We rent palletising cells to food and drink packers by the season. The arms travel from site to site and get hard use from people who don't own them.
We need a floor-mounted five-axis palletising arm, 120 a year.

1. Payload 110 kg with the gripper, reach 2,400 mm. With the gripper hanging plumb, its centre line must work anywhere from 1,200 to 2,400 mm from the turning axis, with the mounting face 500 to 1,500 mm above the floor.
2. A full half turn to either side. Half a turn with full load takes 3 s at most. Places repeat within ±0.5 mm.
3. Our grippers fit ISO 9409-1-100-6-M8. They ask up to 708 N m of the pitch axis and 328 N m of the roll axis, and need 26 signal cores and two 8 mm air lines.
4. Our separate control cabinets stay: 380 V three-phase, 14 kW. Their cables end in a size 24B rectangular plug and a 26-pin circular plug.
5. At most 1,100 kg without the cabinet, and 2,400 mm high when parked. The feet land within an 800 mm square; we drill our floor plate to suit.
6. Forklifts move it, with tines of 140 x 50 mm that spread to 900 mm over their outsides.
7. Cardboard dust: IP50.
8. If the turning drive runs away, the arm must stop and only a cheap part may need replacing.
9. One fitter on site must be able to change the encoder battery, reach the plugs and swap a motor while the arm stays bolted down.
10. Price aim: 25,000 dollars an arm, without the cabinet.
11. The maker is a machine shop and buys in the rest. Its machining centre takes nothing over about 1 m; longer work goes on a lighter gantry router.

---

**The near, low corner decides the layout**

The far corner sets the torques, but the near one sets the shape. I put the shoulder 350 mm ahead of the turning axis and 730 up, with links of 1,100 and 980 mm. The roll axis hangs 200 mm ahead of the pitch axis. For a mounting face 500 mm up and 1,200 mm out, the links then fold to 23° of each other. Two tubes about 200 mm thick in one plane would run into each other over the first half metre from the elbow.

So I set the links side by side, the lower arm's middle at y = 240 and the forearm's at 495. Their straight tubes pass with at least 43 mm between them. The load now hangs 458 mm beside the lower arm and twists it with 1,080 N x 0.458 m = 495 N m, which is little for a closed tube of over 200 mm.

I also weigh an elbow motor at the shoulder with a parallel rod. It would take 23 kg off the elbow, but the rod lies where the forearm has to pass. The motor goes on the elbow axis instead, sunk into the lower arm's head.

The elbow stops 20° short of straight, which leaves 2,398 mm from the turning axis to the pitch axis. The gripper's line lies 200 mm further out and 698 to the side, so it reaches 2,690 mm.

**Torque, joint by joint**

With both links counted as level, the load and gripper ask 1,080 x 0.98 + 708 = 1,770 N m of the elbow (J3). The parts' own weight adds an estimated 640, which makes 2,410. At the shoulder (J2) it is 1,080 x 2.08 + 708 = 2,950, and about as much again from the links: 5,900 N m.

I want little lost motion and a bearing that carries the next link, so every joint gets a bought two-stage cycloidal reducer with its own preloaded main bearings. Most planetary boxes would need a separate bearing at each joint. Rated torque is motor x ratio x 0.85, capped by the reducer:

- J2: 48 x 155 x 0.85 = 6,320, capped at 6,000, against 5,900.
- J3: 19 x 171 x 0.85 = 2,760, capped at 2,600, against 2,410.
- J4, pitch: 11.5 x 79 x 0.85 = 772, against 708 plus the wrist's own weight, to which J5's motor and reducer alone bring 8.9 x 9.81 x 0.2 = 17.
- J5, roll: 2.8 x 139 x 0.85 = 331, capped at 330, against 328.

J1 lifts no weight and works only against inertia. Stretched and loaded I put that at 1,600 kg m², half of it the payload. The drive's peak of 7,750 N m gives 4.8 rad/s². At a cruise of 85°/s a half turn takes 2.1 + 0.3 = 2.4 s.

Each ring of screws must pass an emergency stop of five times the rated torque by friction alone. At J2, 19 M16 on a 210 mm circle hold 19 x 103 kN x 0.15 x 0.105 m = 30.8 kN m against 30. That is 3% in hand, and J5's output has under 1%, on an assumed friction of 0.15; a slip test must confirm it. The dowels only clock the parts, so they lie in radial slots and the spigots do the centring.

**Iron where it is cheap, aluminium where it hangs**

The price aim decides the links. Welded boxes would need stress relief and many hours of labour on each arm. Aluminium castings cost more and have under half the stiffness of iron. At 120 a year a pattern pays for itself, so base, turntable, lower arm and forearm are cored sand castings in ductile iron. They have 1.5° of draft or more on most drawn faces, raised pads where tools cut, and walls that thin to 14 mm (lower arm) and 9 mm (forearm) along the middle.

The wrist is different. Each kilogram there costs J2 about 21 N m, and I have 100 to spare. Five more kilograms would use that up, so the wrist is cast in A356 aluminium, heat treated to T6.

Both arms are too long for the machining centre and go on the router. I keep their machining to joint seats, holes and notches. In the lower arm's head a datum bore is cut with the motor's seat, and the reducer's seat is dialled in from it on the other side.

**Getting fourteen leads up the arm**

Cables outside a turning base are what a forklift tears off. I want them up the middle, so the J1 reducer is hollow and its motor stands 140 mm beside the axis. A 21-tooth pinion drives a 91-tooth centre gear round a fixed cable tube of 70 mm bore, through which the 40 mm bundle twists. The spur stage has 0.24 mm of play at the pitch circle. Behind the reducer's 32.54 that leaves 0.16 mm at 2,400 mm reach.

The harness then goes into the lower arm's tube and leaves near its head. Over the elbow it stands as a free arch, in the 50° where the forearm never points. The arch is the highest thing on the parked arm, at about 2,160 mm. Clips or glands grip the bundle on both sides of each moving length. A bent bracket on the wrist carries the gripper's socket and air unions.

**A half turn both ways, and a runaway**

A fixed stop would take its own width out of the full turn. I use a dog that swings 24.5° to either side in a block on the base, and a striker under the turntable. J1's peak puts 7,750 / 0.239 = 32 kN on the striker. At its root, 41 mm above the contact, that is 220 MPa in S355, which yields at 345. A runaway at 128°/s carries ½ x 1,600 x 2.23² = 4 kJ. The striker stays soft so that it bends and absorbs this; then two screws change it. The dog is wear steel.

**Feet and forks**

Eight M20 bolts hold four feet. With the arm stretched out over one foot, J2's peak of 15 kN m, over 0.75 m and the opposite foot's two bolts, pulls about 10 kN on each. Two fork pockets of 180 x 100 x 8 tube are screwed to the turntable. If one takes two thirds of the weight, each of its M12 screws sees about 12 kN. The pockets are only 210 mm long, and with the lower arm upright the centre of mass lies ahead of them by my estimate. The arm must therefore be leaned back for lifting. A prop must lock it there, and bar the pockets until it is fitted; its strength has to be worked out. The model that follows still lacks this and the changes asked for under points 8 and 9; all of them hold up its release.

**Assembly and service**

The cable tube goes into the base. The turntable, with its reducer and centre gear, is lowered over it and bolted from below, and a gasketed cover shuts the base. The J1 motor follows with its pinion. Then come the J2 drive and lower arm, the J3 drive and forearm, and a wrist built on the bench. The harness is clipped down as the links go on. Panel, stop block with its dog, hood and pockets come last; the striker is already on the turntable. A 6 mm key in paired notches sets each joint's zero.

Every motor comes off by four screws, because its gear passes back through the lip seal. The encoder battery sits outside the connector panel, under the hood. Behind the panel the leads lie in a loose S, so that it can be drawn 400 mm off.

**Check against the brief**

1. Working band: met; its far, high corner needs 1,986 mm from shoulder to pitch axis, and the elbow allows 2,048. Payload: the torques hold by calculation, but 2% in hand on J2 and 8% on J3, on estimated weights, and under 1% on J5 are too thin to promise; the weights must be worked out from the model, then the torques tested. The tilting loads on the reducers' main bearings are still to be checked.
2. Half turn each way: met; the striker meets the swung dog 0.8° beyond it. Time: 2.4 s calculated, to be tested. Repeatability: to be tested.
3. Gripper face, cores and air: met. Moments: 772 and 330 N m calculated; the wrist's full weight must still be added to the pitch axis's 708, and the roll axis is to be tested. Socket and unions sit on the wrist, so the gripper's own leads must take up the roll; whether they can is to be asked of the buyer.
4. Cabinet: met for the 24B plug and one 26-pin plug, which serves the encoders. The gripper's cores have a second 26-pin socket, and the buyer must say what feeds it. The motors' plates add up to 17 kW, so the controller must hold each move within 14 kW; to be tested.
5. Mass 980 kg, height about 2,160 mm, feet within 635 x 716 mm: met.
6. Forks: tines enter 164 x 84 mm openings at 682 mm centres, 822 over their outsides: met. Lifting: missed until the prop is there; the pose is then to be tested.
7. IP50: gaskets, lip seals and a boot; to be tested.
8. J1 runaway: missed as drawn, since the 4 kJ leave out what the drive still pushes. Over the 14° in which the striker bends, that is up to 7,750 x 0.244 = 1.9 kJ more. The rotor's spin comes on top and the inertia is estimated, so the striker must be resized for 8 kJ, a third above these 5.9, and tested. Its screws, the turntable's nose, dog and block must be checked against the higher force. The stops of J2 to J4 take only a slow overrun, and software limits must act before them. A runaway drive may ignore those, so limit switches must cut the power and drop the brakes while there is still room to halt short of the stops. That room, which is scarce at the elbow, and free pins in the cabinet's plugs for the cores this adds to the harness are still to be checked.
9. Service: met for battery and plugs. Motors: missed for one fitter alone on J1 to J3, whose 31, 40 and 23 kg need a hoist; J3's sits up to 1,830 mm high. A jib that bolts to the turntable must carry them; its reach is to be worked out. On J2 to J4 the arm or wrist must be held before the motor, with its brake, comes off. Each of these joints needs a bolted lock for that, sized for the weight beyond it and able to hold at any angle, as a dead motor can't drive to a set one.
10. Price: not costed; castings, reducers and motors must be quoted for before release. Iron castings, sheet parts and bought drives serve it.
11. Shop: met for size, as the turntable is about 770 mm long and both long links go on the router. Whether that can cut their iron seats to 0.04 to 0.1 mm of play needs a trial cut.

The J4 cable loop bends as it moves, down to an estimated 97 mm radius. I want it cycled before the first hire.

design.py (build123d, millimetres) builds the pieces and their assembly, and ends with product, the parts list, where each made piece names the folder of its shop programs. Its other words: bodies: what moves as one, the first standing still; joins: how the copies of a body hold; joints: a tree, each at 0 in the pose drawn; flexible: thin and springy; couples: gears, screws, belts and cables; followers: pushed along until they touch; cables: drawn only; order: each copy with the way it comes from, and how far; show: about six seconds of the product at work; stands: false if it is held, hung or bolted down; mounted: what a wall, door or bench holds; pushed: stays until it is moved on; yearly: how many are made in a year; spec: the ratings, loads, sizes and flows of such a product; drives: what moves each axis; tools: tool points with their payload; unit: two parts of one bought reducer or screw. Part 1 of 4:

FILE: design.py
"""Five-axis palletising arm: 110 kg payload, 2,400 mm reach, links side by side so that the forearm swings past the lower arm."""

import math
from functools import cache
from typing import NamedTuple

from build123d import *


# Axes. J1 is z; J2, J3 and J4 run along y; the arm reaches toward -x.
SHOULDER_OUT, SHOULDER_UP = 350, 730
LOWER_LENGTH, FORE_LENGTH, WRIST_LENGTH = 1100, 980, 200
LOWER_Y, FORE_Y, ROLL_Y = 240, 495, 698  # middles of the two tubes, and the J5 axis
SHOULDER = Vector(-SHOULDER_OUT, 0, SHOULDER_UP)
ELBOW = SHOULDER + (0, 0, LOWER_LENGTH)
WRIST = ELBOW - (FORE_LENGTH, 0, 0)

RANGES = {1: (-180, 180), 2: (-90, 170), 3: (-70, 240), 4: (-120, 120), 5: (-360, 360)}  # from the pose with the lower arm upright and the forearm level
SPEEDS = {1: 128, 2: 116, 3: 105, 4: 225, 5: 300}  # top speeds, for the short middle of a move; the controller lowers them with load and reach
PAYLOAD, WRIST_MOMENTS = 110, {4: 708, 5: 328}  # kg, and the N m that the tool may ask of J4 and J5
EFFICIENCY, START_STOP = 0.85, 2.5  # of a reducer, and how many times its rated torque it bears while it speeds up or brakes

DRAFT, EDGE, LIP_EDGE, PAD_EDGE, BLEND = 1.5, 5, 4, 3, 5  # of the castings: draft, radii of edges, and the fillet at the root of a pad
LEAD_IN = 1  # chamfer at the mouth of each seat
PLAY, SEAT_PLAY = 0.04, 0.1  # of a spigot in its seat, and of a doweled reducer in its two
DOWEL_SLIDE = 0.5  # a reducer's dowel lies in a radial slot of the link, so much longer than wide: the spigot centres, the dowel only clocks

# Base
FOOT_D, FOOT_H, FOOT_BLEND = 616, 48, 50
FOOT_ANGLE, FOOT_HOLE_R, FOOT_HOLE_SPREAD, FOOT_CORNER = 50, 376, 43, 43
FOOT_ROOT_R, FOOT_ROOT_W = 270, 216
ANCHOR_D, FOOT_DOWEL_D, FOOT_DOWEL_R = 22, 16, 340
CONE_D, CONE_TOP, COLLAR_D, BASE_H = 586, 240, 440, 328
BASE_WALL, DECK_UNDER, CUP_D, SKIRT_GAP = 32, 200, 380, 5
NECK_X, NECK_W, NECK_H, NECK_WALL, NECK_PAD = 300, 276, 203, 22, (256, 132)
TUNNEL = NECK_W - 2 * NECK_WALL - 10, NECK_H - 2 * NECK_WALL - 6, 16  # through the neck: width, height, corner
RELIEF = 4  # cast faces stand back so far from the machined pads beside them

# Turntable
RIM_D, RIM_UNDER, RIM_TOP, TIER_D, TIER_TOP = 440, 341, 395, 394, 423
EAR_L, EAR_Y = 330, 236
NOSE_X, NOSE_W, NOSE_TOP = 256, 100, 425
NOSE_BLEND, NOSE_RUN_OUT = 30, 25  # its front curves into the upright's, and its top slopes so that it fades there
UPRIGHT_Y0, UPRIGHT_Y1, UPRIGHT_EDGE = -55, 50, 6
HOUSING_D, HOUSING_Y0 = 392, -63
HOUSING_PAD_H, HOUSING_PAD_R = 84, 197  # the flat on its front
UPRIGHT_FRONT, UPRIGHT_BACK = (-228, RIM_TOP), (-112, 665)  # where the tangents to the housing end, as x and z
WALL_D, WALL_BORE, WALL_FROM, WALL_TO = 304, 244, 46, 222  # the curved wall round the cable way
WALL_Z, WALL_SLOPE, WALL_BLEND = 575, 38, 15  # its ends hold the upright down, so its root has a fillet of half its thickness
BAR_L, BAR_W, BAR_PITCH, BAR_TOP, BAR_THREAD = 200, 34, 170, 943, 10
BAND_R0, BAND_R1, BAND_Y = 206, 256, 124  # the stop band under the shoulder
BAND_REAR, BAND_FRONT = 48, 50  # its ends: so far below J2, and so far behind it
MOTOR_PAD, PAD_CORNER = 184, 10
J1_OFFSET, J1_BEARING = 140, -70  # the J1 motor's distance and direction from the axis
PEDESTAL_D, PEDESTAL_PLATE, PEDESTAL_BORE = 134, 22, 70
COLLAR_BOSS_D, COLLAR_BOSS_TOP = 130, 431  # round the cable tube
GEAR_ROOM_D, GEAR_ROOM_TOP, UPRIGHT_WALL = 352, 401, 22
AIR_ROOM_Z, AIR_ROOM_FRONT, AIR_ROOM_R = (440, 640), (-250, 515), 200  # the upright's hollow: floor and top, x and z of its slanted front, distance from J2
CORE_WINDOW, CORE_WINDOW_D = (-205, 470), 50  # its only opening, which holds its core and lets the sand out
FILLER_R, FILLER_ANGLES, FILLER_D, FILLER_TOP = 164, (243, 10), 26, 428  # two grease fillers

# Lower arm
LOWER_HUB_D, LOWER_HUB_Y, LOWER_WALL = 330, 65, 20
LOWER_MID_WALL, FORE_MID_WALL = 14, 9  # along the straight middles of both tubes
LOWER_TUBE = ((260, 226), (900, 206))  # distance from J2 and diameter, at both ends of the taper
LOWER_MOUTH_Y, LOWER_MOUTH_ANGLE = 240, 33  # the oval opening's plane
LOWER_LUG_W, LOWER_LUG_R = 44, 254
LOWER_PADS, LOWER_PAD_L, LOWER_PAD_W, LOWER_BOSS_D, LOWER_PAD_OUT = (300, 805), 146, 46, 42, (124, 116)
LABEL_AT, LABEL_L, LABEL_W, LABEL_Y = 843, 90, 36, 131
HEAD_OUTLINE = ((165, 120), (165, 250), (141, 320))  # radius and y: a line, then an arc
HEAD_SCOOP = ((223, 180), (215, -70), (128, -238))  # y and z: a line, then an arc
HEAD_RECESS_D, HEAD_FLOOR_Y, HEAD_THROAT_D, HEAD_THROAT_DOWN = 298, 240, 90, 160
HEAD_RIB = (92, 150, 9, 18)  # the V under the motor's pad: half its width, its apex below J3, thickness, height
HEAD_LUG_X, HEAD_LUG_R, HEAD_LUG_Y = (-42, 18), (140, 182), 374

# Forearm
FORE_HUB_D, FORE_HUB_Y, FORE_TIP_D, FORE_TIP_Y, FORE_WALLS = 256, 335, 152, 605, (18, 13)
FORE_TUBE = ((200, 197), (830, 175))
FORE_MOUTH_Y, FORE_MOUTH_ANGLE, TIP_MOUTH_Y, TIP_MOUTH_ANGLE = 502, 33, 499, 38
FORE_PADS = ((100, 84, 124), (235, 96, 122), (790, 72, 105), (885, 72, 103))  # distance from J3, length across, height
FORE_PAD_W, FORE_BOSSES, FORE_BOSS_D, FORE_BOSS_OUT = 22, (310, 570), 28, 106
FORE_PLATE_AT, FORE_PLATE_L, FORE_PLATE_W, FORE_PLATE_OUT = 678, 104, 40, 109
FORE_LUG_W, FORE_LUG_R, FORE_LUG_Y = 48, 160, 440  # the oval's plane cuts it off
TIP_LUG_W, TIP_LUG_R, TIP_LUG_Y = 30, (98, 122), 616
TIP_PAD_W, TIP_PAD_R, TIP_PAD_Y = 44, 84, 572
LOWER_PORT, FORE_PORT, PORT_D, PORT_BOSS_D, PORT_BOSS_L, PORT_OUT = 872, 790, 40, 56, 76, (108, 93)  # where the harness leaves each tube

# Wrist
PITCH_HOUSING_D, WRIST_Y0 = 206, 620
ROLL_HOUSING_D, ROLL_TOP, ROLL_UNDER = 154, -66, -127
WEB_BACK = ((-160, -58), (-120, -18), (-99, 24))  # the arc from the J5 housing up to the J4 housing
WEB_BELLY = ((-140, -125), (-50, -116), (34, -96))
WEB_THROAT, WEB_THROAT_SLOPE, WEB_COVE, WEB_COVE_D = 6, 30, 36, 140  # the fillets that lead its pull into the J5 housing: against the motor's pad, and behind it on the housing's top
WEB_POCKET, WEB_POCKET_D, WEB_POCKET_DEEP = (-103, -70), 38, 54
WRIST_EAR_ANGLE, WRIST_EAR_W, WRIST_EAR_R, WRIST_STOP_R, WRIST_STOP_Y = 40, 26, 119, 98, 603
EAR_SCREW, EAR_SCREW_Y = (6, 10), 613  # it blanks a tapped hole in each ear, which takes a bracket of the user's
PITCH_PAD, ROLL_PAD = 124, 72
NOSE_PAD_W, NOSE_PAD_R = 40, 81  # on the front of the J5 housing

# Motor faces: y for J2 to J4, z for J1 and J5
J1_FACE, J2_FACE, J3_FACE, J4_FACE, J5_FACE = 500, -100, 192, 730, -48


# ISO metric screws: their heads and keys; pitch, clearance hole and counterbore; tap drills
SCREW_HEAD = {3: 5.5, 4: 7, 5: 8.5, 6: 10, 8: 13, 10: 16, 12: 18, 16: 24}
HEX_KEY = {3: 2.5, 4: 3, 5: 4, 6: 5, 8: 6, 10: 8, 12: 10, 16: 14}
METRIC = {3: (0.5, 3.4, 6.5), 4: (0.7, 4.5, 8), 5: (0.8, 5.5, 10), 6: (1, 6.6, 11), 8: (1.25, 9, 15), 10: (1.5, 11, 18), 12: (1.75, 13.5, 20), 16: (2, 17.5, 26)}
TAP_DRILL = {3: 2.5, 4: 3.3, 5: 4.2, 6: 5, 8: 6.8, 10: 8.5, 12: 10.2, 16: 14}
REAMED = 0.2, 0.5  # what a reamer takes, up to 13 mm and above
SUNK_HEAD = {6: 13.6, 12: 27.2}  # countersinks for ISO 10642
SPOT = 2  # depth of a spot face on a cast wall
PLUG_D, PLUG_PITCH, PLUG_L, PLUG_COLLAR = 10, 1, 8, (14, 3)  # grease plugs M10 x 1: DIN 906 with a taper thread, and DIN 908 with a collar on the J1 fillers


class Ring(NamedTuple):
    """Screws evenly spaced on a circle. A crowded one has one place more, for its dowel."""

    circle: float
    count: int
    size: int
    length: int
    start: float = 0
    crowded: bool = False

    def place(self, k):
        return polar(self.circle / 2, self.start + 360 * k / (self.count + self.crowded))

    @property
    def spots(self):
        return [self.place(k) for k in range(self.count)]

    @property
    def between(self):
        """The place of the dowel, halfway between two screws."""
        return self.place(-1 if self.crowded else 0.5)


class Motor(NamedTuple):
    """A flanged AC servo motor with brake and absolute encoder. Its flange lies on z = 0 and its shaft points along +z."""

    kilowatts: float
    torque: tuple  # at standstill and at its peak, N m
    kilos: float
    frame: int
    flange: int
    notch: int
    body: int
    cap: tuple  # diameter, length
    spigot: float
    screws: Ring
    shaft: tuple  # diameter, length, thread in its end
    key: tuple  # DIN 6885 A: width, height, length, depth in the shaft, depth in the hub
    bearing: tuple  # bore, outside, width
    seal: tuple  # DIN 3760 lip seal on the input gear's hub: bore, outside, width
    sockets: tuple  # threads of the power and the encoder socket

    @property
    def barrel(self):
        """The round of the housing between its four flats; it clears the heads of the screws."""
        return min(self.frame - 4, self.screws.circle - SCREW_HEAD[self.screws.size] - 4)

    @property
    def bore(self):
        return round(self.barrel - 0.08 * self.frame)

    @property
    def bearings_at(self):
        return -4 - self.bearing[2], round(0.3 * self.frame) - self.body + 4

    @property
    def stack(self):
        """Where the laminations start and end."""
        turns = round(0.12 * self.frame)
        return self.bearings_at[1] + self.bearing[2] + turns, self.bearings_at[0] - 2 - turns

    @property
    def disc_at(self):
        return 10 - self.body


class Reducer(NamedTuple):
    """A two-stage cycloidal reducer. Its case flange lies on z = 0 and its output looks along +z."""

    ratio: float
    torque: int  # rated, N m
    kilos: tuple  # case, carrier, a disc, a crank, a main bearing, seal, input gear
    flange: tuple  # diameter, thickness
    spigot: tuple  # diameter, length
    barrel: tuple  # diameter, and how far it reaches toward the motor
    nose: tuple  # diameter, end
    output: tuple  # diameter, face
    case_screws: Ring
    output_screws: Ring
    floor: int  # of the link that the output screws hold
    dowel: int
    cord: float  # of its two O-rings
    bore: int = 0

    @property
    def thread(self):
        """The depth of the output's tapped holes."""
        return self.output_screws.length - self.floor + 2

    @property
    def bearing(self):
        """Bore, outside and width of both angular-contact main bearings."""
        outside = min(self.output[0], self.barrel[0] - 8)
        return round(0.86 * outside), outside, round(0.16 * (self.output[1] + self.barrel[1]))

    @property
    def bearings_at(self):
        return 2 - self.barrel[1], self.output[1] - self.thread - 1 - self.bearing[2]

    @property
    def discs_at(self):
        """Where the room of the two cycloid discs starts and ends."""
        return self.bearings_at[0] + self.bearing[2], self.bearings_at[1]

    @property
    def pocket(self):
        """Diameter and depth of the grease room in the output's face."""
        return self.output_screws.circle - 2 * (self.output_screws.size + self.cord), 6 if self.bore else self.bearing[2]

    @property
    def spur(self):
        """The first stage: pitch diameters of the input gear and of the cranks' gears, and where they start and end."""
        if self.bore:
            return 112, 110, -self.barrel[1] - 11, -self.barrel[1] - 1
        return round(0.25 * self.pocket[0]), round(0.35 * self.pocket[0]), self.output[1] - self.pocket[1] + 1, self.output[1] - 2

    @property
    def cranks(self):
        return [polar((self.spur[0] + self.spur[1]) / 2 + 0.25, 120 * k) for k in range(3)]

    @property
    def posts(self):
        return [polar(0.3 * self.bearing[1], 60 + 120 * k) for k in range(3)]

    @property
    def throw(self):
        return round(0.008 * self.bearing[1], 1)

    @property
    def seal(self):
        room = (self.nose[0] - self.output[0]) / 4
        return self.output[0], self.output[0] + 2 * room, 1.2 * room


LARGE = dict(frame=176, flange=20, notch=32, spigot=114.3, screws=Ring(200, 4, 12, 40, 45), shaft=(35, 65, 8), key=(10, 8, 32, 5, 3.3), bearing=(40, 80, 18))
MOTORS = {
    1: Motor(3.5, (22, 66), 31, body=355, cap=(132, 97), seal=(60, 80, 8), sockets=(40, 17), **LARGE),
    2: Motor(7.5, (48, 119), 40, body=355, cap=(132, 97), seal=(50, 72, 8), sockets=(40, 17), **LARGE),
    3: Motor(3.0, (19, 48), 23, body=238, cap=(132, 90), seal=(50, 72, 8), sockets=(23, 17), **LARGE),
    4: Motor(1.8, (11.5, 29), 10.5, 120, 14, 20, 205, (96, 46), 110, Ring(145, 4, 8, 30, 45), (22, 55, 5), (6, 6, 25, 3.5, 2.8), (25, 52, 15), (35, 52, 7), (17, 12)),
    5: Motor(1.2, (2.8, 8.4), 2.9, 70, 10, 14, 138, (60, 32), 60, Ring(75, 4, 5, 20, 45), (14, 30, 4), (5, 5, 16, 3, 2.3), (15, 32, 9), (25, 40, 7), (12, 12)),
}
SPIGOT_L, MOTOR_SEAT = 3, 5  # of every motor, and the depth of its seat
AIR_GAP, BRAKE_DISC_T = 0.5, 4
SOCKET_BACK, SOCKET_THREAD = 20, 8  # from a motor's rear to its sockets, and their threads' length
SHAFT_SCREW = {1: 70, 2: 40, 3: 40, 4: 90, 5: 20}  # lengths of the screws that draw the input gears on; that of J4 bears on its gear's end, which leaves 4 mm under the teeth
HEAD_ROOM = 12, 6  # for that screw's head, in the forearm's floor
SEAL_LEAD = 1.5, 4  # DIN 3760: the 20 degree taper that leads a hub into its lip seal
SEAL_WASHER, SEAL_WASHER_T = {4: (4.5, 7), 5: (5.7, 9), 8: (8.7, 13)}, 1  # under their heads, so that no grease passes the lip seal by way of the keyway
SQUEEZE, SEAL_PRESS = 0.5, 0.3  # of every O-ring, and of a lip seal in its bore
PLUG_AMPS = {40: 70, 23: 30, 17: 14, 12: 8}  # continuous, of a power plug by its thread
SOCKET_PITCH = {40: 1.5, 23: 1, 17: 1, 12: 1}

# The reducers. With the arm level and 708 N m on J4, gravity asks 2,410 N m of J3 and 5,900 of J2.
# Each ring of screws passes the shock of an emergency stop, five times the rated torque, by friction alone: 0.15, under 9.3, 24, 38, 55 and 103 kN for M5 to M16.
# Case and output slip at 25.4 and 25.1 kN m on J1, 32.3 and 30.8 on J2, 14.1 and 14.1 on J3, 4.7 and 4.2 on J4, and 1.81 and 1.66 on J5.
REDUCERS = {
    1: Reducer(32.54, 3100, (23.7, 30.5, 9.2, 2.2, 2.5, 0.15, 2.2), (410, 31), (360, 10), (344, 10), (356, 99), (324, 105), Ring(384, 16, 12, 40, 11.25), Ring(270, 12, 16, 55, 15), 34, 12, 3.5, 88),
    2: Reducer(155, 6000, (19.5, 18, 5.4, 0.66, 1.4, 0.1, 1.7), (354, 41), (296, 12), (284, 34), (290, 60), (260, 66), Ring(326, 24, 12, 50, 7.5), Ring(210, 19, 16, 45, 18, True), 24, 12, 3.5),
    3: Reducer(171, 2600, (11.2, 8.9, 2.7, 0.31, 0.67, 0.05, 0.88), (270, 38), (222, 12), (212, 32), (216, 53), (192, 59), Ring(246, 20, 10, 45, 4.5), Ring(152, 12, 16, 40, 15), 22, 10, 3),
    4: Reducer(79, 800, (5.1, 2.8, 0.75, 0.05, 0.19, 0.02, 0.28), (184, 30), (140, 10), (132, 33), (130, 38), (112, 44), Ring(164, 16, 8, 35, 11.25), Ring(92, 11, 12, 30, 30, True), 14, 8, 2),
    5: Reducer(139, 330, (2.3, 1.95, 0.55, 0.07, 0.12, 0.01, 0.17), (142, 20), (112, 10), (104, 23), (118, 46), (104, 52), Ring(130, 20, 5, 25, 9), Ring(84, 11, 8, 20, 15, True), 7, 6, 2),
}
J2_SEAT, J3_SEAT, J4_SEAT, J5_SEAT = 22, 295, 637, -107  # where their case flanges lie
OUTPUT_SEAT, CASE_GAP = 5, 1  # depth of an output's seat; room round a case flange
ROOM_FLOOR = {2: 62, 3: 66, 4: 54, 5: 32}  # from a motor's face to the floor of the room behind its reducer

# Grease crosses each reducer. J1: in at the fillers above, out at a drain in the base's side. J2 to J5: in at the output's floor, out at a vent on the motor's side.
DRAIN_R, DRAIN_ANGLE, DRAIN_Z = (110, 226), 150, 218  # from under the J1 output to the cone's outside
J2_VENT, J5_VENT = (110, 78), 45  # x and z from J2; ahead of J5
J3_VENT, J4_VENT = (161, 112.5, 272), (102, -45, 670)  # radius, angle and y on their housings

# Zero marks: a straight 6 mm key slides into the notches of both links when the joint stands at 0. Those of J2 to J4 lie in the stop lugs, which reach past the reducers' flanges
NOTCH_W, NOTCH_DEEP = 6, 4
ZERO_MARKS = {  # angle; from and to which radius in the case's link, and in the output's
    1: (-20, (215, 235), (214, 234)), 2: (-90, (184, 204), (184, 260)), 3: (0, (132, 152), (136, 166)), 4: (90, (90, 110), (94, 128)), 5: (0, (69, 89), (65, 85)),
}

# J1 spur stage and cable tube
MODULE, PINION_TEETH, GEAR_TEETH, BACKLASH = 2.5, 21, 91, 0.12
GEAR_UNDER, GEAR_W, GEAR_BORE, GEAR_GRIP, GEAR_SCREWS = 373, 22, 104, 15, Ring(126, 6, 6, 25)
PINION_W, PINION_WAIST, PINION_TAPER, PINION_RELIEF, PINION_RELIEF_D = 26, 44, (64, 80), 50, 43
HUB_START, KEY_START = 6, 10  # from a motor's face to its input gear, and to its key
SUN_BEARING, SUN_BEARING_UNDER = (100, 125, 13), 397
WAVE_SPRING, WAVES = (124.5, 116.5, 0.8), 6  # outside, bore, thickness: it lies on the upper bearing's outer ring, which slides in its seat
WAVE_GAP, WAVE_FREE, WAVE_NEWTONS = 3, 5.7, 300  # its fitted and free height; 0.3 mm of scatter in the stack changes its force by 35 N
TUBE_CORD, TUBE_GROOVE, TUBE_CHAMFER = 3, 16, 1.5
TUBE_LEAD = 2.5, 7  # DIN 3760: the 20 degree taper that leads the cable tube into the turntable's lip seal
TUBE_D, TUBE_BORE, TUBE_FLANGE, TUBE_SCREWS, TUBE_SEAL = 80, 70, (118, 8), Ring(102, 4, 6, 20, 45), (80, 100, 10)

# Tool flange: ISO 9409-1-100-6-M8
FLANGE_D, FLANGE_T, FLANGE_RECESS, FLANGE_PIN, FLANGE_PIN_ANGLE, TOOL_SCREWS = 138, 21, (63, 6), (8, 8), 30, Ring(100, 6, 8, 10)

# Fork pockets
POCKET_L, POCKET_W, POCKET_H, POCKET_WALL, POCKET_CORNER = 210, 180, 100, 8, 20
POCKET_PLATE, POCKET_UNDER, POCKET_SHELF, POCKET_SCREW_X, POCKET_SCREW_Z, POCKET_SCREW_L = 15, 340, (240, 110), 135, 368, 35

# Stops
BLOCK_X0, BLOCK_X1, BLOCK_W, BLOCK_H, BLOCK_CORNER, BLOCK_SLOT, BLOCK_SLOT_H = 265, 362, 120, 86, 8, 52, 30
BLOCK_SCREW_X, BLOCK_SCREW_Y, BLOCK_DOWEL_Y, BLOCK_GRIP, BLOCK_SCREW_L = 282, 15, 46, 38, 60  # the screws are sunk under the dog
DOG_PIVOT, DOG_NOSE, DOG_NECK, DOG_TAIL, DOG_W, DOG_EYE, DOG_T, DOG_SWING = 320, 225, 250, 352, 24, 36, 25, 24.5
DOG_NOSE_R = 6  # the nose's corners stay well inside the striker's path at both ends of the swing, so that the striker carries the dog back
DOG_PIN, DOG_PIN_L, DOG_PIN_SUNK, DOG_THREAD = 16, 40, 13, (12, 18)  # its shoulder screw, whose head clears the thickest plate of EN 10029 class A
STRIKER_R, STRIKER_T, STRIKER_L, STRIKER_BAR, STRIKER_ROOT, STRIKER_TIP = 239, 25, 110, (100, 30), 38, 20  # a T under the turntable's nose
STRIKER_SEAT_X, STRIKER_SEAT_Z, STRIKER_PITCH, STRIKER_SCREW = -222, 355, 68, (16, 55)
STOP_DOWEL, STOP_DOWEL_DEEP = 16, 15  # two under the block and one over the striker take the blow; the ends of two reamed holes shut each in by its chamfers
BUFFER_D, BUFFER_H, BUFFER_STUD, BUFFER_Y = 46, 22, (10, 18), 99

# Connector box
BOX_X, BOX_W, BOX_UNDER, BOX_TOP, HOOD_T, PANEL_T, BEND_R, PANEL_LIP = 416, 326, 13, 202, 2, 4, 4, 36
PANEL_SCREWS, PANEL_SCREW = [(y, z) for y in (-124, 124) for z in (40, 165)], (6, 16)
HOOD_SCREW_X, HOOD_SCREW_Z, HOOD_SCREW = 326, (85, 170), (4, 8)
CABLE_NOTCH_X, CABLE_NOTCH_TOP, CABLE_NOTCH_R = (NECK_X - 20, 396), 65, 10  # in the hood's side, behind a foot, and open toward the base
POWER_SOCKET, POWER_CUTOUT, POWER_FLANGE, POWER_HOLES = (-25, 47), (112, 35), (140, 43), (130, 32)  # size 24B, lying so that its plug's cable points at the notch
ENCODER_SOCKET, USER_SOCKET, ROUND_CUTOUT, ROUND_FLANGE, ROUND_HOLES = (-25, 150), (-80, 150), 29, 41, 31  # for angled plugs
AIR_UNIONS, UNION_THREAD, UNION_HOLE, UNION_FLATS, UNION_NUT_T = ((-85, 100), (-55, 100)), 14, 14.5, 17, 4
EARTH_SCREW, EARTH_HOLE, BATTERY_AT, BATTERY = (124, 80), (60, 42), (70, 120), (26, 52)
BATTERY_SOCKET, BATTERY_THREAD, BATTERY_COLLAR = (-10, 100), 12, (14, 3)  # the battery is unplugged from outside
BOARD_AT, BOARD_SIZE, BOARD_HOLES, BOARD_T = (58, 120), (90, 100), (80, 90), 1.6
STANDOFF = (3, 5.5, 12, 6, 6)  # thread, flats, height, stud and tapped depth
EARTH_BOSS_AT, EARTH_BOSS_D, EARTH_BOSS_H, EARTH_BOSS_SCREW = (0, -35), 20, 6, (6, 12)  # on the floor of the forearm's elbow hub

# A cover, two gaskets and a boot keep dust out of the base, which holds the board and the backs of the sockets
COVER_D, COVER_SEAT, COVER_SCREWS = 572, 12, Ring(556, 6, 6, 14, -10)
GASKET_T, GASKET_GAP, REBATE_DEEP = 2.5, 1.6, 1.8  # closed-cell foam, and what it is squeezed to: by five washers behind the panel, and by a rebate over the cover
COVER_GASKET, PANEL_GASKET_W, SPACER = (538, 516), 266, (12, 6.4)  # outside and bore of the rings
BOOT_FLANGE, BOOT_H, BOOT_WALL = 78, 12, 2

# Outlet for the tool's signals and air, under the J4 motor
OUTLET_X, OUTLET_LEGS, OUTLET_Z, OUTLET_SCREWS = (-34, 63), (92, 86), (-114, -68), ((-10, -82), (18, -82))  # a channel: the insides of its legs, and their lengths
OUTLET_SOCKET_Y, OUTLET_UNIONS, OUTLET_GLAND_Y = 764, ((726, -80), (726, -102)), 747

# Harness clips and glands, which grip each bundle at both ends of every length that moves
CLIP_W, CLIP_T, CLIP_REACH, CLIP_SCREW, BATTERY_CLIP_SCREW = 15, 2.5, 9, 6, 4
BASE_BUNDLE, MOTOR_BUNDLE, SHOULDER_BUNDLE, ARM_BUNDLE = 40, 28, 30, 26  # over their sleeves, with 14, 4, 10 and 8 leads
BASE_BEND, SHOULDER_BEND, ARM_BEND, WRIST_BEND = 140, 120, 90, 105  # least radius of each: ten times its thickest lead, and over three times the bundle; the J4 loop has more, as it tightens when J4 turns
PILLAR, PILLAR_SPOT = (CLIP_SCREW, 10, 70, 10, 14), {2: 20, 3: 15}  # thread, flats, height, stud and tapped depth; its spot face in each hub
BASE_CLIP_ANGLE, BASE_CLIP_AT, BASE_CLIP_SCREW = 40, (BASE_BEND + 8, BASE_BEND + 24), (CLIP_SCREW, 8)  # a pair on the cover, in reach through the neck
MOTOR_CLIP_Z, SHOULDER_CLIP_AT, ELBOW_CLIP_AT = 600, SHOULDER_BEND + 8, ARM_BEND + 8  # on pillars: one on the upright, and one in each link's hub, where the bend ends
WALL_CLIP_ANGLE, WALL_CLIP_R = 78, 147  # of its bundle, from J1
HEAD_CLIP_ANGLE, HEAD_CLIP_ALONG, HEAD_CLIP_SKEW = 28, 0.15, 18
SMALL_GROMMET, PORT_BUSH = (12, 4, 16), (ARM_BUNDLE, 52, 14, 43)  # hole, bore and outside; bore, outside, length and barbs
GLAND_FLANGE, GLAND_BODY, GLAND_PITCH, GLAND_SCREW, GLAND_HOLE = (68, 44, 5), (36, 25), 54, (5, 12), 34

LOW = (Align.CENTER, Align.CENTER, Align.MIN)
HIGH = (Align.CENTER, Align.CENTER, Align.MAX)


def polar(radius, angle):
    return radius * math.cos(math.radians(angle)), radius * math.sin(math.radians(angle))


def radius_of(point):
    return math.hypot(point.X, point.Y)


def side(y):
    """A sketch plane at y, with x and z as its axes; it looks toward -y."""
    return Plane.XZ.offset(-y)


def tangent_point(centre, radius, point, way):
    """Where a line from the point touches the circle; way 1 or -1 picks the side."""
    dx, dz = point[0] - centre[0], point[1] - centre[1]
    x, z = polar(radius, math.degrees(math.atan2(dz, dx) + way * math.acos(radius / math.hypot(dx, dz))))
    return centre[0] + x, centre[1] + z


def turned(points, plane=Plane.XY):
    """A solid of revolution about the plane's z axis, from its half section (radius, height)."""
    with BuildPart(mode=Mode.PRIVATE) as solid:
        with BuildSketch(Plane.XZ):
            Polygon(*points, align=None)
        revolve(axis=Axis.Z)
    return solid.part.moved(plane.location)


def steps(*rows, bore=0):
    """The half section of a stepped shaft or hole: each row is a diameter, and the heights at which it starts and ends."""
    return [(bore / 2, rows[0][1]), *((d / 2, z) for d, *ends in rows for z in ends), (bore / 2, rows[-1][2])]


def oval(plane, inner, outer, half):
    """A link's section: an ellipse from the inner to the outer side of its bend, with the half height given."""
    middle, across, up = (inner + outer) / 2, (outer - inner) / 2, Vector(0, 0, half)
    corners = [(1, 0), (1, 1), (0, 1), (-1, 1), (-1, 0), (-1, -1), (0, -1), (1, -1), (1, 0)]
    points = [plane.from_local_coords(middle + across * a + up * b) for a, b in corners]
    weights = [1, math.sqrt(0.5)] * 4 + [1]
    return Wire([Edge.make_bspline(points, [0, 0, 0, 1, 1, 2, 2, 3, 3, 4, 4, 4], 2, weights)])


def bend_rows(hub_at, hub_y, hub_r, tube_at, tube_y, tube_r, count=11, sharp=3):
    """Sections that swing from a hub (along y) into a tube (along the link): inner point, outer point, half height."""
    along, over = math.copysign(1, tube_at - hub_at), math.copysign(1, tube_y - hub_y)
    rows = []
    for t in (k / count for k in range(count + 1)):
        first, last = (1 - t) ** sharp, t**sharp
        ends = []
        for way in (1, -1):
            x, y = hub_at + way * along * hub_r, tube_y - way * over * tube_r
            ends.append(Vector(x + (tube_at - x) * last, y + (hub_y - y) * first))
        swell = t**4 * (5 - 4 * t) if hub_r > tube_r else 1 - (1 - t) ** 3
        rows.append((*ends, hub_r + (tube_r - hub_r) * swell))
    return rows


def tube_rows(start, end, y, count, thinning):
    """The sections between both ends (distance, radius) of a tapering tube. A hollow widens by the thinning of its wall, which fades toward each end."""
    rows = []
    for t in (k / count for k in range(1, count)):
        x, r, more = (a + (b - a) * t for a, b in (*zip(start, end), thinning))
        r += more * (1 - (2 * t - 1) ** 6)
        rows.append((Vector(x, y - r), Vector(x, y + r), r))
    return rows


def link(plane, rows):
    return Solid.make_loft([oval(plane, *row) for row in rows])


def mouth(plane, along, y, angle, way):
    """The slanted plane of an oval opening; way is 1 at a link's root and -1 at its tip."""
    normal = plane.from_local_coords((-way * math.sin(math.radians(angle)), way * math.cos(math.radians(angle)), 0)) - plane.origin
    return Plane(plane.from_local_coords((along, y, 0)), plane.z_dir, normal)


def beyond(plane, size=700):
    return Solid.make_box(size, size, size / 2, plane.shift_origin(plane.from_local_coords((-size / 2, -size / 2, 0))))


def two_way(sketch, ahead, behind=None):
    """A sketch on a parting plane, drawn out to both sides with draft."""
    normal = sketch.faces()[0].normal_at()
    with BuildPart(mode=Mode.PRIVATE) as solid:
        extrude(sketch, amount=ahead, dir=normal, taper=DRAFT)
        extrude(sketch, amount=behind or ahead, dir=-normal, taper=DRAFT)
    return solid.part


def patch(plane, x0, x1, y0, y1, corner=0):
    """A rectangle on a plane."""
    face = Face(Wire.make_polygon([plane.from_local_coords((x, y, 0)) for x, y in ((x0, y0), (x1, y0), (x1, y1), (x0, y1))]))
    return face.fillet_2d(corner, face.vertices()) if corner else face


LOWER_PLANE = Plane((0, 0, 0), (0, 0, 1), (-1, 0, 0))  # x along the link, y along its joints
FORE_PLANE = Plane((0, 0, 0), (-1, 0, 0), (0, 0, -1))
MOTOR_AT = {  # x points to the motor's sockets
    1: Plane((*polar(J1_OFFSET, J1_BEARING), J1_FACE), (*polar(-1, J1_BEARING), 0), (0, 0, -1)),
    2: Plane(SHOULDER + (0, J2_FACE, 0), (1, 0, 0), (0, 1, 0)),
    3: Plane(ELBOW + (0, J3_FACE, 0), (1, 0, 0), (0, 1, 0)),
    4: Plane(WRIST + (0, J4_FACE, 0), (0, 0, -1), (0, -1, 0)),
    5: Plane(WRIST + (-WRIST_LENGTH, ROLL_Y, J5_FACE), (0, 1, 0), (0, 0, -1)),
}
REDUCER_AT = {
    1: Plane((0, 0, RIM_UNDER), (1, 0, 0), (0, 0, -1)),
    2: MOTOR_AT[2].offset(J2_SEAT - J2_FACE),
    3: MOTOR_AT[3].offset(J3_SEAT - J3_FACE),
    4: MOTOR_AT[4].offset(J4_FACE - J4_SEAT),
    5: MOTOR_AT[5].offset(J5_FACE - J5_SEAT),
}
OUTPUT_AT = {j: plane.offset(REDUCERS[j].output[1]) for j, plane in REDUCER_AT.items()}
FOOT_ANGLES = (FOOT_ANGLE, 180 - FOOT_ANGLE, 180 + FOOT_ANGLE, -FOOT_ANGLE)
ANCHORS = [tuple(Vector(FOOT_HOLE_R, way * FOOT_HOLE_SPREAD).rotate(Axis.Z, angle))[:2] for angle in FOOT_ANGLES for way in (1, -1)]
FOOT_DOWELS = [polar(FOOT_DOWEL_R, angle) for angle in FOOT_ANGLES]
BLOCK_SCREWS, BLOCK_DOWELS = ([(BLOCK_SCREW_X, way * y) for way in (1, -1)] for y in (BLOCK_SCREW_Y, BLOCK_DOWEL_Y))
PANEL_PLANE = Plane((NECK_X, 0, 0), (0, 1, 0), (1, 0, 0))  # x is y, y is z
NECK_FACE = PANEL_PLANE.offset(-GASKET_GAP)
COVER_AT = Plane((0, 0, COVER_SEAT), (*polar(1, BASE_CLIP_ANGLE), 0), (0, 0, 1))  # x points to the base's clips


def seen_from(origin, plane):
    """A plane of the whole robot, in the coordinates of a link whose origin lies there."""
    return Plane(plane.origin - origin, plane.x_dir, plane.z_dir)


def flipped(plane):
    """The same plane, looking the other way; its y turns round."""
    return Plane(plane.origin, plane.x_dir, -plane.z_dir)


def at(plane, spots, z=0):
    return [plane.location * Pos(x, y, z) for x, y in spots]


def cut(points, plane, spots=((0, 0),)):
    """Takes a turned shape out of the part, at each spot of the plane."""
    tool = turned(points)
    add([tool.moved(place) for place in at(plane, spots)], mode=Mode.SUBTRACT)


def under_reamer(d):
    return round(d) - REAMED[d > 13]


def reamed(d, depth):
    """The half section of a blind reamed hole along +z; the drill goes a little deeper."""
    core, deep = under_reamer(d) / 2, depth + 1
    return [(0, -1), (d / 2, -1), (d / 2, depth), (core, depth), (core, deep), (0, deep + 0.6 * core)]


def tapped(size, depth):
    """The half section of a blind tapped hole along +z; the drill goes three pitches deeper."""
    core, deep = TAP_DRILL[size] / 2, depth + 3 * METRIC[size][0]
    return [(0, -1), (size / 2, -1), (size / 2, depth), (core, depth), (core, deep), (0, deep + 0.6 * core)]


def seat(d, start, end):
    """The wall of a bore along +z, with the lead-in at its mouth."""
    return [(d / 2 + LEAD_IN, start), (d / 2, start + LEAD_IN), (d / 2, end)]


def thread_depth(ring, grip):
    """What the screws reach beyond their grip, and two pitches more."""
    return math.ceil(ring.length - grip + 2 * METRIC[ring.size][0])


def case_grip(reducer):
    return reducer.flange[1] - reducer.case_screws.size - 1


def plug_spots(j):
    """The grease inlets in the floor of the link that a reducer's output carries. The large hubs have two, so that one lies low in any pose."""
    r = REDUCERS[j]
    return [(way * (r.output_screws.circle / 2 - 2.6 * r.output_screws.size), 0) for way in {1: (), 2: (1, -1), 3: (1, -1)}.get(j, (1,))]


PORT_MOUTH, PORT_THREAD = 5, PLUG_L + 3


def grease_port(j, origin=Vector()):
    """The J1 drain or a vent, in the link whose origin lies there: tapped for its plug, and drilled on to the grease."""
    plane, depth = GREASE_PORTS[j]
    core = PLUG_D - PLUG_PITCH
    cut([*steps((PLUG_D, -PORT_MOUTH, PORT_THREAD), (core, PORT_THREAD, depth))[:-1], (0, depth + 0.3 * core)], seen_from(origin, plane))


def zero_mark(j, face, k):
    """A notch's plane and length on an end face about the joint: x points outward and z into the link, which holds the case (k = 0) or the output."""
    angle, (start, end) = ZERO_MARKS[j][0], ZERO_MARKS[j][k + 1]
    way = face.from_local_coords((*polar(1, angle), 0)) - face.origin
    return Plane(face.origin + way * start, way, face.z_dir * (2 * k - 1)), end - start


def zero_notch(plane, length):
    with BuildSketch(plane.offset(-1), mode=Mode.PRIVATE) as slot:
        with Locations((length / 2, 0)):
            SlotCenterToCenter(length, NOTCH_W)
    extrude(slot.sketch, amount=NOTCH_DEEP + 1, mode=Mode.SUBTRACT)


def outward(plane, spot):
    """The same plane about a spot, with x pointing away from its origin."""
    place = plane.from_local_coords(spot)
    return Plane(place, place - plane.origin, plane.z_dir)


def dowel_slot(plane, spot, d):
    with BuildSketch(outward(plane, spot).offset(-1), mode=Mode.PRIVATE) as slot:
        SlotCenterToCenter(DOWEL_SLIDE, d + SEAT_PLAY)
    extrude(slot.sketch, amount=d + 2, mode=Mode.SUBTRACT)


def motor_seat(j, plane):
    """The spigot's recess, the lip seal's bore, four tapped holes and, where motor and reducer are in line, the datum bore."""
    m = MOTORS[j]
    cut([(0, -1), (m.spigot / 2 + PLAY / 2 + LEAD_IN, -1), *seat(m.spigot + PLAY, 0, MOTOR_SEAT), *seat(m.seal[1], MOTOR_SEAT, seal_floor(m)), (0, seal_floor(m))], plane)
    cut(tapped(m.screws.size, thread_depth(m.screws, m.flange)), plane, m.screws.spots)
    if j in ROOM_FLOOR:
        cut(steps(datum_bore(m)), plane)


def datum_bore(motor):
    """Diameter, start and end of a bore that is cut with the motor's seat, and dialled in from the other side for the reducer's."""
    return motor.seal[1] - 4, seal_floor(motor), seal_floor(motor) + motor.flange / 2 + 5


def seal_floor(motor):
    return MOTOR_SEAT + motor.seal[2] + 6


def case_seat(j, plane, sunk):
    """The seat of a reducer's case: the recess in which its flange is sunk so deep, the spigot's bore, the barrel's room, tapped holes and the dowel's slot."""
    r, into = REDUCERS[j], flipped(plane)
    recess = [(0, -sunk - 1), (r.flange[0] / 2 + CASE_GAP, -sunk - 1), (r.flange[0] / 2 + CASE_GAP, 0)] if sunk else [(0, 0)]
    cut([*recess, *seat(r.spigot[0] + SEAT_PLAY, 0, r.spigot[1] + 1), (0, r.spigot[1] + 1)], into)
    if r.barrel[1] > r.spigot[1]:
        cut(steps(barrel_room(r)), into)
    cut(tapped(r.case_screws.size, thread_depth(r.case_screws, case_grip(r))), into, mirrored(r.case_screws.spots))
    dowel_slot(into, *mirrored([r.case_screws.between]), case_dowel(r))


def barrel_room(reducer):
    """Diameter, start and end of the machined bore that clears the barrel by 3 mm or more, wherever the core lay."""
    return reducer.spigot[0] - 2, reducer.spigot[1] + 1, reducer.barrel[1] + 1


def case_dowel(reducer):
    return min(reducer.dowel, reducer.case_screws.size)


def mirrored(spots):
    return [(x, -y) for x, y in spots]


def output_seat(j, plane, sunk):
    """The seat of a reducer's output, sunk so deep in a link: clearance for the case's nose, pilot bore, screw holes with spot faces, the dowel's slot and grease ports."""
    r, size = REDUCERS[j], REDUCERS[j].output_screws.size
    clear = [(0, -sunk - 1), (r.nose[0] / 2 + 2 * CASE_GAP, -sunk - 1), (r.nose[0] / 2 + 2 * CASE_GAP, -OUTPUT_SEAT)] if sunk > OUTPUT_SEAT else [(0, -sunk)]
    cut([*clear, *seat(r.output[0] + SEAT_PLAY, -min(sunk, OUTPUT_SEAT), 0), (0, 0)], plane)
    cut(steps((METRIC[size][1], -1, r.floor), (METRIC[size][2], r.floor, r.floor + size + 4)), plane, r.output_screws.spots)
    dowel_slot(plane, r.output_screws.between, r.dowel)
    if plug_spots(j):
        cut(steps((PLUG_D, -1, r.floor + size)), plane, plug_spots(j))


def hub_back(j, plane):
    """The plane of the spot faces behind an output's seat; z points into the floor."""
    return flipped(plane.offset(REDUCERS[j].floor))


def pillar_seat(j, plane):
    """Spot face and tapped hole for the pillar of a harness clip, behind an output's seat."""
    cut(steps((PILLAR_SPOT[j], -SPOT - 10, 0)), hub_back(j, plane), [HUB_PILLAR[j]])
    cut(tapped(PILLAR[0], PILLAR[3] + 2), hub_back(j, plane), [HUB_PILLAR[j]])


def sunk_seat(size, plane):
    """The countersink of a screw on a cast face."""
    head = SUNK_HEAD[size] / 2
    cut([(0, -1), (head + 1, -1), (0, head)], plane)


def gear_room(j):
    """The cast room round a reducer and its input gear, from the motor's face to the case's seat."""
    m, r = MOTORS[j], REDUCERS[j]
    end = MOTOR_AT[j].to_local_coords(REDUCER_AT[j].origin).Z
    floor, small, waist, wide = ROOM_FLOOR[j], cast_bore(m) / 2, seal_floor(m) + m.flange / 2, r.spigot[0] / 2 - 3
    with BuildPart(mode=Mode.PRIVATE) as room:
        with BuildSketch(Plane.XZ) as section:
            Polygon((0, -6), (small, -6), (small, waist), (0.38 * m.frame, floor), (wide, floor), (wide, end + 6), (0, end + 6), align=None)
            fillet([v for v in section.vertices() if abs(v.Y - floor) < 0.1], 3)
        revolve(axis=Axis.Z)
    return room.part


def cast_bore(motor):
    return motor.seal[1] - 10


def grid(centre, pitch):
    return [(centre[0] + a * pitch[0] / 2, centre[1] + b * pitch[1] / 2) for a in (-1, 1) for b in (-1, 1)]


def clip_plane(screw, along, up, bore):
    """A P-clip's plane from the place of its screw: the loop lies at the origin, its tab along x, the harness along y."""
    x_dir = Vector(along).cross(Vector(up)).normalized()
    return Plane(Vector(screw) - x_dir * (bore / 2 + CLIP_REACH), x_dir, up)


WALL_TOP = Plane((0, 0, WALL_Z), z_dir=(math.sin(math.radians(WALL_SLOPE)), 0, math.cos(math.radians(WALL_SLOPE))))
WALL_BUNDLE_TOP = WALL_TOP.offset(SHOULDER_BUNDLE / 2 + CLIP_T)  # the bundle's middle crosses the wall in this plane
FORK_CORNER, WALL_CLIP_CENTRE = (WALL_BUNDLE_TOP.intersect(Axis((*polar(r, WALL_CLIP_ANGLE), 0), (0, 0, 1))) for r in (0, WALL_CLIP_R))
WALL_CLIP_WAY = (WALL_CLIP_CENTRE - FORK_CORNER).normalized()
WALL_CLIP_SCREW = Plane(WALL_CLIP_CENTRE.project_to_plane(WALL_TOP) + WALL_CLIP_WAY.cross(WALL_TOP.z_dir) * (SHOULDER_BUNDLE / 2 + CLIP_REACH), z_dir=-WALL_TOP.z_dir)
HEAD_BOWL = Edge.make_tangent_arc(HEAD_OUTLINE[1], (0, 1), HEAD_OUTLINE[2]).rotate(Axis.Y, -HEAD_CLIP_ANGLE)
HEAD_CLIP_OUT = (HEAD_BOWL @ HEAD_CLIP_ALONG - HEAD_BOWL.arc_center).normalized()
HEAD_CLIP_SCREW = Plane(HEAD_BOWL @ HEAD_CLIP_ALONG + (0, 0, LOWER_LENGTH), z_dir=-HEAD_CLIP_OUT)
BUFFER_R = (BAND_R0 + BAND_R1) / 2
BUFFER_AT = [
    Plane(SHOULDER + (math.sqrt(BUFFER_R**2 - BAND_REAR**2), BUFFER_Y, -BAND_REAR), z_dir=(0, 0, 1)),
    Plane(SHOULDER + (BAND_FRONT, BUFFER_Y, -math.sqrt(BUFFER_R**2 - BAND_FRONT**2)), z_dir=(-1, 0, 0)),
]
SUN_AT = Plane((0, 0, GEAR_UNDER), MOTOR_AT[1].x_dir, (0, 0, 1))
EAR_AT = [Plane((0, way * EAR_Y, POCKET_SCREW_Z), (1, 0, 0), (0, -way, 0)) for way in (-1, 1)]
POCKET_SCREWS = [(-POCKET_SCREW_X, 0), (POCKET_SCREW_X, 0)]
BASE_CLIP_SCREWS = [(x, -BASE_BUNDLE / 2 - CLIP_REACH) for x in BASE_CLIP_AT]
HUB_PILLAR = {2: (-SHOULDER_BUNDLE / 2 - CLIP_REACH, SHOULDER_CLIP_AT), 3: (-ELBOW_CLIP_AT, -ARM_BUNDLE / 2 - CLIP_REACH)}
MOTOR_CLIP_SCREW = Plane((-math.sqrt(WALL_BORE**2 - PILLAR[1] ** 2) / 2, 0, MOTOR_CLIP_Z), (0, 0, 1), (-1, 0, 0))
FILLERS = [polar(FILLER_R, angle) for angle in FILLER_ANGLES]
BAR_HOLES = [(-SHOULDER_OUT + way * BAR_PITCH / 2, 2 - BAR_W / 2) for way in (1, -1)]

LOWER_PORT_AT = Plane((PORT_OUT[0], LOWER_Y, LOWER_PORT), z_dir=(1, 0, 0))
FORE_PORT_AT = Plane((-FORE_PORT, FORE_Y + PORT_OUT[1], 0), (1, 0, 0), (0, 1, 0))
GLAND_SCREWS = [(way * GLAND_PITCH / 2, 0) for way in (1, -1)]


def facing_out(centre, radius, angle, y):
    """A plane at that radius and angle about a joint that runs along y: its z points outward, its x along the joint."""
    x, z = polar(1, angle)
    return Plane(centre + (x * radius, y, z * radius), (0, 1, 0), (x, 0, z))


GREASE_PORTS = {  # the face of the plug, with z into the link, and the depth of the drilling
    1: (Plane((*polar(DRAIN_R[1], DRAIN_ANGLE), DRAIN_Z), z_dir=(*polar(-1, DRAIN_ANGLE), 0)), DRAIN_R[1] - DRAIN_R[0] + 2),
    2: (Plane(SHOULDER + (J2_VENT[0], HOUSING_Y0, J2_VENT[1]), z_dir=(0, 1, 0)), J2_FACE + ROOM_FLOOR[2] - HOUSING_Y0 + 3),
    3: (flipped(facing_out(ELBOW, *J3_VENT)), J3_VENT[0] - REDUCERS[3].barrel[0] / 2),
    4: (flipped(facing_out(WRIST, *J4_VENT)), J4_VENT[0] + 2 - REDUCERS[4].barrel[0] / 2),
    5: (Plane(WRIST + (-WRIST_LENGTH - J5_VENT, ROLL_Y, ROLL_TOP), z_dir=(0, 0, -1)), ROLL_TOP - J5_FACE + ROOM_FLOOR[5] + 3),
}


# ---- Base


def foot_outline(inset=0):
    with BuildSketch(mode=Mode.PRIVATE) as outline:
        root, tip, width = FOOT_ROOT_W / 2 - inset, FOOT_HOLE_R + FOOT_CORNER - inset, FOOT_HOLE_SPREAD + FOOT_CORNER - 10 - inset
        Polygon((FOOT_ROOT_R, -root), (tip, -width), (tip, width), (FOOT_ROOT_R, root), align=None)
        fillet(outline.vertices().group_by(Axis.X)[-1], FOOT_CORNER - inset)
    return outline.sketch


@cache
def base_body():
    """Lobed foot with four soles, cone, collar, and the neck of the connector box."""
    lean, feet = math.tan(math.radians(DRAFT)), [Rot(0, 0, angle) for angle in FOOT_ANGLES]
    with BuildPart() as neck:
        extrude(patch(Plane.XY.offset(RELIEF), 0, NECK_X + 20, -NECK_W / 2, NECK_W / 2), amount=NECK_H - 2 * RELIEF, taper=DRAFT)
        fillet(neck.edges().filter_by(Axis.X).group_by(Axis.Z)[-1], 2 * EDGE)
        extrude(patch(Plane.XY.offset(NECK_H - 2 * RELIEF), NECK_PAD[0], NECK_X + 20, -NECK_PAD[1] / 2, NECK_PAD[1] / 2), amount=2 * RELIEF, taper=DRAFT)
    with BuildPart() as cone:
        with BuildSketch(Plane.XZ) as section:
            Polygon((0, FOOT_H - 1), (CONE_D / 2, FOOT_H - 1), (COLLAR_D / 2, CONE_TOP), (COLLAR_D / 2 - lean * (BASE_H - CONE_TOP), BASE_H), (0, BASE_H), align=None)
            fillet([v for v in section.vertices() if abs(v.Y - CONE_TOP) < 0.1], 20)
        revolve(axis=Axis.Z)
    with BuildPart() as base:
        with BuildSketch(Plane.XY.offset(RELIEF)) as outline:
            Circle(FOOT_D / 2)
            with Locations(*feet):
                add(foot_outline())
            fillet([v for v in outline.vertices() if abs(radius_of(v) - FOOT_D / 2) < 0.1 and abs(v.Y) > 1], FOOT_BLEND)
        extrude(amount=FOOT_H - RELIEF, taper=DRAFT)
        fillet(base.edges().group_by(Axis.Z)[-1], EDGE)
        add(cone.part)
        fillet(base.edges(Select.NEW), 8)
        add(neck.part)
        add(beyond(NECK_FACE, NECK_W + 20).moved(Pos(0, 0, NECK_H / 2)), mode=Mode.SUBTRACT)
        with Locations(*feet):
            add(extrude(foot_outline(2).moved(Pos(0, 0, RELIEF)), amount=RELIEF, dir=(0, 0, -1), taper=DRAFT, mode=Mode.PRIVATE))
    return base.part


@cache
def base_room():
    """The hollow of the cone, the tunnel to the connector box and the hole for the cable tube."""
    slope = (CONE_D - COLLAR_D) / 2 / (CONE_TOP - FOOT_H - 4)
    low = CONE_D / 2 - BASE_WALL * math.hypot(1, slope)
    with BuildPart() as room:
        with BuildSketch(Plane.XZ) as section:
            hole = [(TUBE_D / 2 - 4, DECK_UNDER), (TUBE_D / 2 - 4, CONE_TOP + 20), (0, CONE_TOP + 20)]
            Polygon((0, -20), (low - 2, -20), (low - 2, FOOT_H), (low - slope * (DECK_UNDER - FOOT_H), DECK_UNDER), *hole, align=None)
            fillet([v for v in section.vertices() if abs(v.Y - DECK_UNDER) < 0.1 and v.X > TUBE_D], 16)
        revolve(axis=Axis.Z)
        with BuildSketch(PANEL_PLANE.offset(20)):
            with Locations((0, NECK_H / 2)):
                RectangleRounded(*TUNNEL)
        extrude(amount=-220)
    return room.part


def base_cup(stock=0):
    """The cast cup in which the J1 reducer stands."""
    floor = OUTPUT_AT[1].origin.Z + OUTPUT_SEAT
    with BuildPart(mode=Mode.PRIVATE) as cup:
        with BuildSketch(Plane.XZ) as section:
            land = [(0, floor + stock), (REDUCERS[1].output[0] / 2 + 8, floor + stock), (REDUCERS[1].output[0] / 2 + 12, floor - RELIEF)]
            Polygon(*land, (CUP_D / 2, floor - RELIEF), (CUP_D / 2 + 4, BASE_H + 10), (0, BASE_H + 10), align=None)
            fillet(section.vertices().group_by(Axis.Y)[0].sort_by(Axis.X)[-1], 6)
        revolve(axis=Axis.Z)
    return cup.part


SKIRT_D, SKIRT_FLOOR = REDUCERS[1].flange[0] + 4 * CASE_GAP, RIM_UNDER - REDUCERS[1].flange[1] - SKIRT_GAP
TUBE_SEAT = Plane.XY.offset(DECK_UNDER + SPOT)
COVER_RECESS_D, REBATE_D, COVER_THREAD = COVER_D + 2, COVER_GASKET[0] + 2, thread_depth(COVER_SCREWS, PANEL_T)
DRAIN_WELL = flipped(Plane((*polar(DRAIN_R[0], DRAIN_ANGLE), OUTPUT_AT[1].origin.Z)))
BASE_MARK = zero_mark(1, REDUCER_AT[1].offset(RIM_UNDER - BASE_H), 1)


def make_base():
    with BuildPart() as base:
        add(base_body())
        add([base_room(), base_cup()], mode=Mode.SUBTRACT)
        output_seat(1, OUTPUT_AT[1], OUTPUT_SEAT)
        cut(steps((SKIRT_D, SKIRT_FLOOR, BASE_H + 1)), Plane.XY)
        cut([(0, -SPOT - 1), (TUBE_FLANGE[0] / 2 + 2, -SPOT - 1), (TUBE_FLANGE[0] / 2 + 2, 0), *seat(TUBE_D + PLAY, 0, FOOT_H), (0, FOOT_H)], TUBE_SEAT)
        cut(tapped(TUBE_SCREWS.size, thread_depth(TUBE_SCREWS, TUBE_FLANGE[1])), TUBE_SEAT, TUBE_SCREWS.spots)
        cut(steps((COVER_RECESS_D, -COVER_SEAT - 1, 0), (REBATE_D, 0, REBATE_DEEP)), COVER_AT)
        cut(tapped(COVER_SCREWS.size, COVER_THREAD), COVER_AT, COVER_SCREWS.spots)
        grease_port(1)
        cut(steps((PLUG_D, -1, DRAIN_WELL.origin.Z - DRAIN_Z)), DRAIN_WELL)
        zero_notch(*BASE_MARK)
        cut(steps((ANCHOR_D, -1, FOOT_H + 1)), Plane.XY, ANCHORS)  # M20 floor bolts
        cut(steps((FOOT_DOWEL_D, -1, FOOT_H + 1)), Plane.XY, FOOT_DOWELS)
        cut(tapped(PANEL_SCREW[0], 14), flipped(NECK_FACE), mirrored([*PANEL_SCREWS, EARTH_SCREW]))
        cut(steps((16, NECK_H - 2 * NECK_WALL, NECK_H + 1)), Plane.XY, BLOCK_SCREWS)
        cut(reamed(STOP_DOWEL, STOP_DOWEL_DEEP), flipped(Plane.XY.offset(NECK_H)), BLOCK_DOWELS)
    return base.part
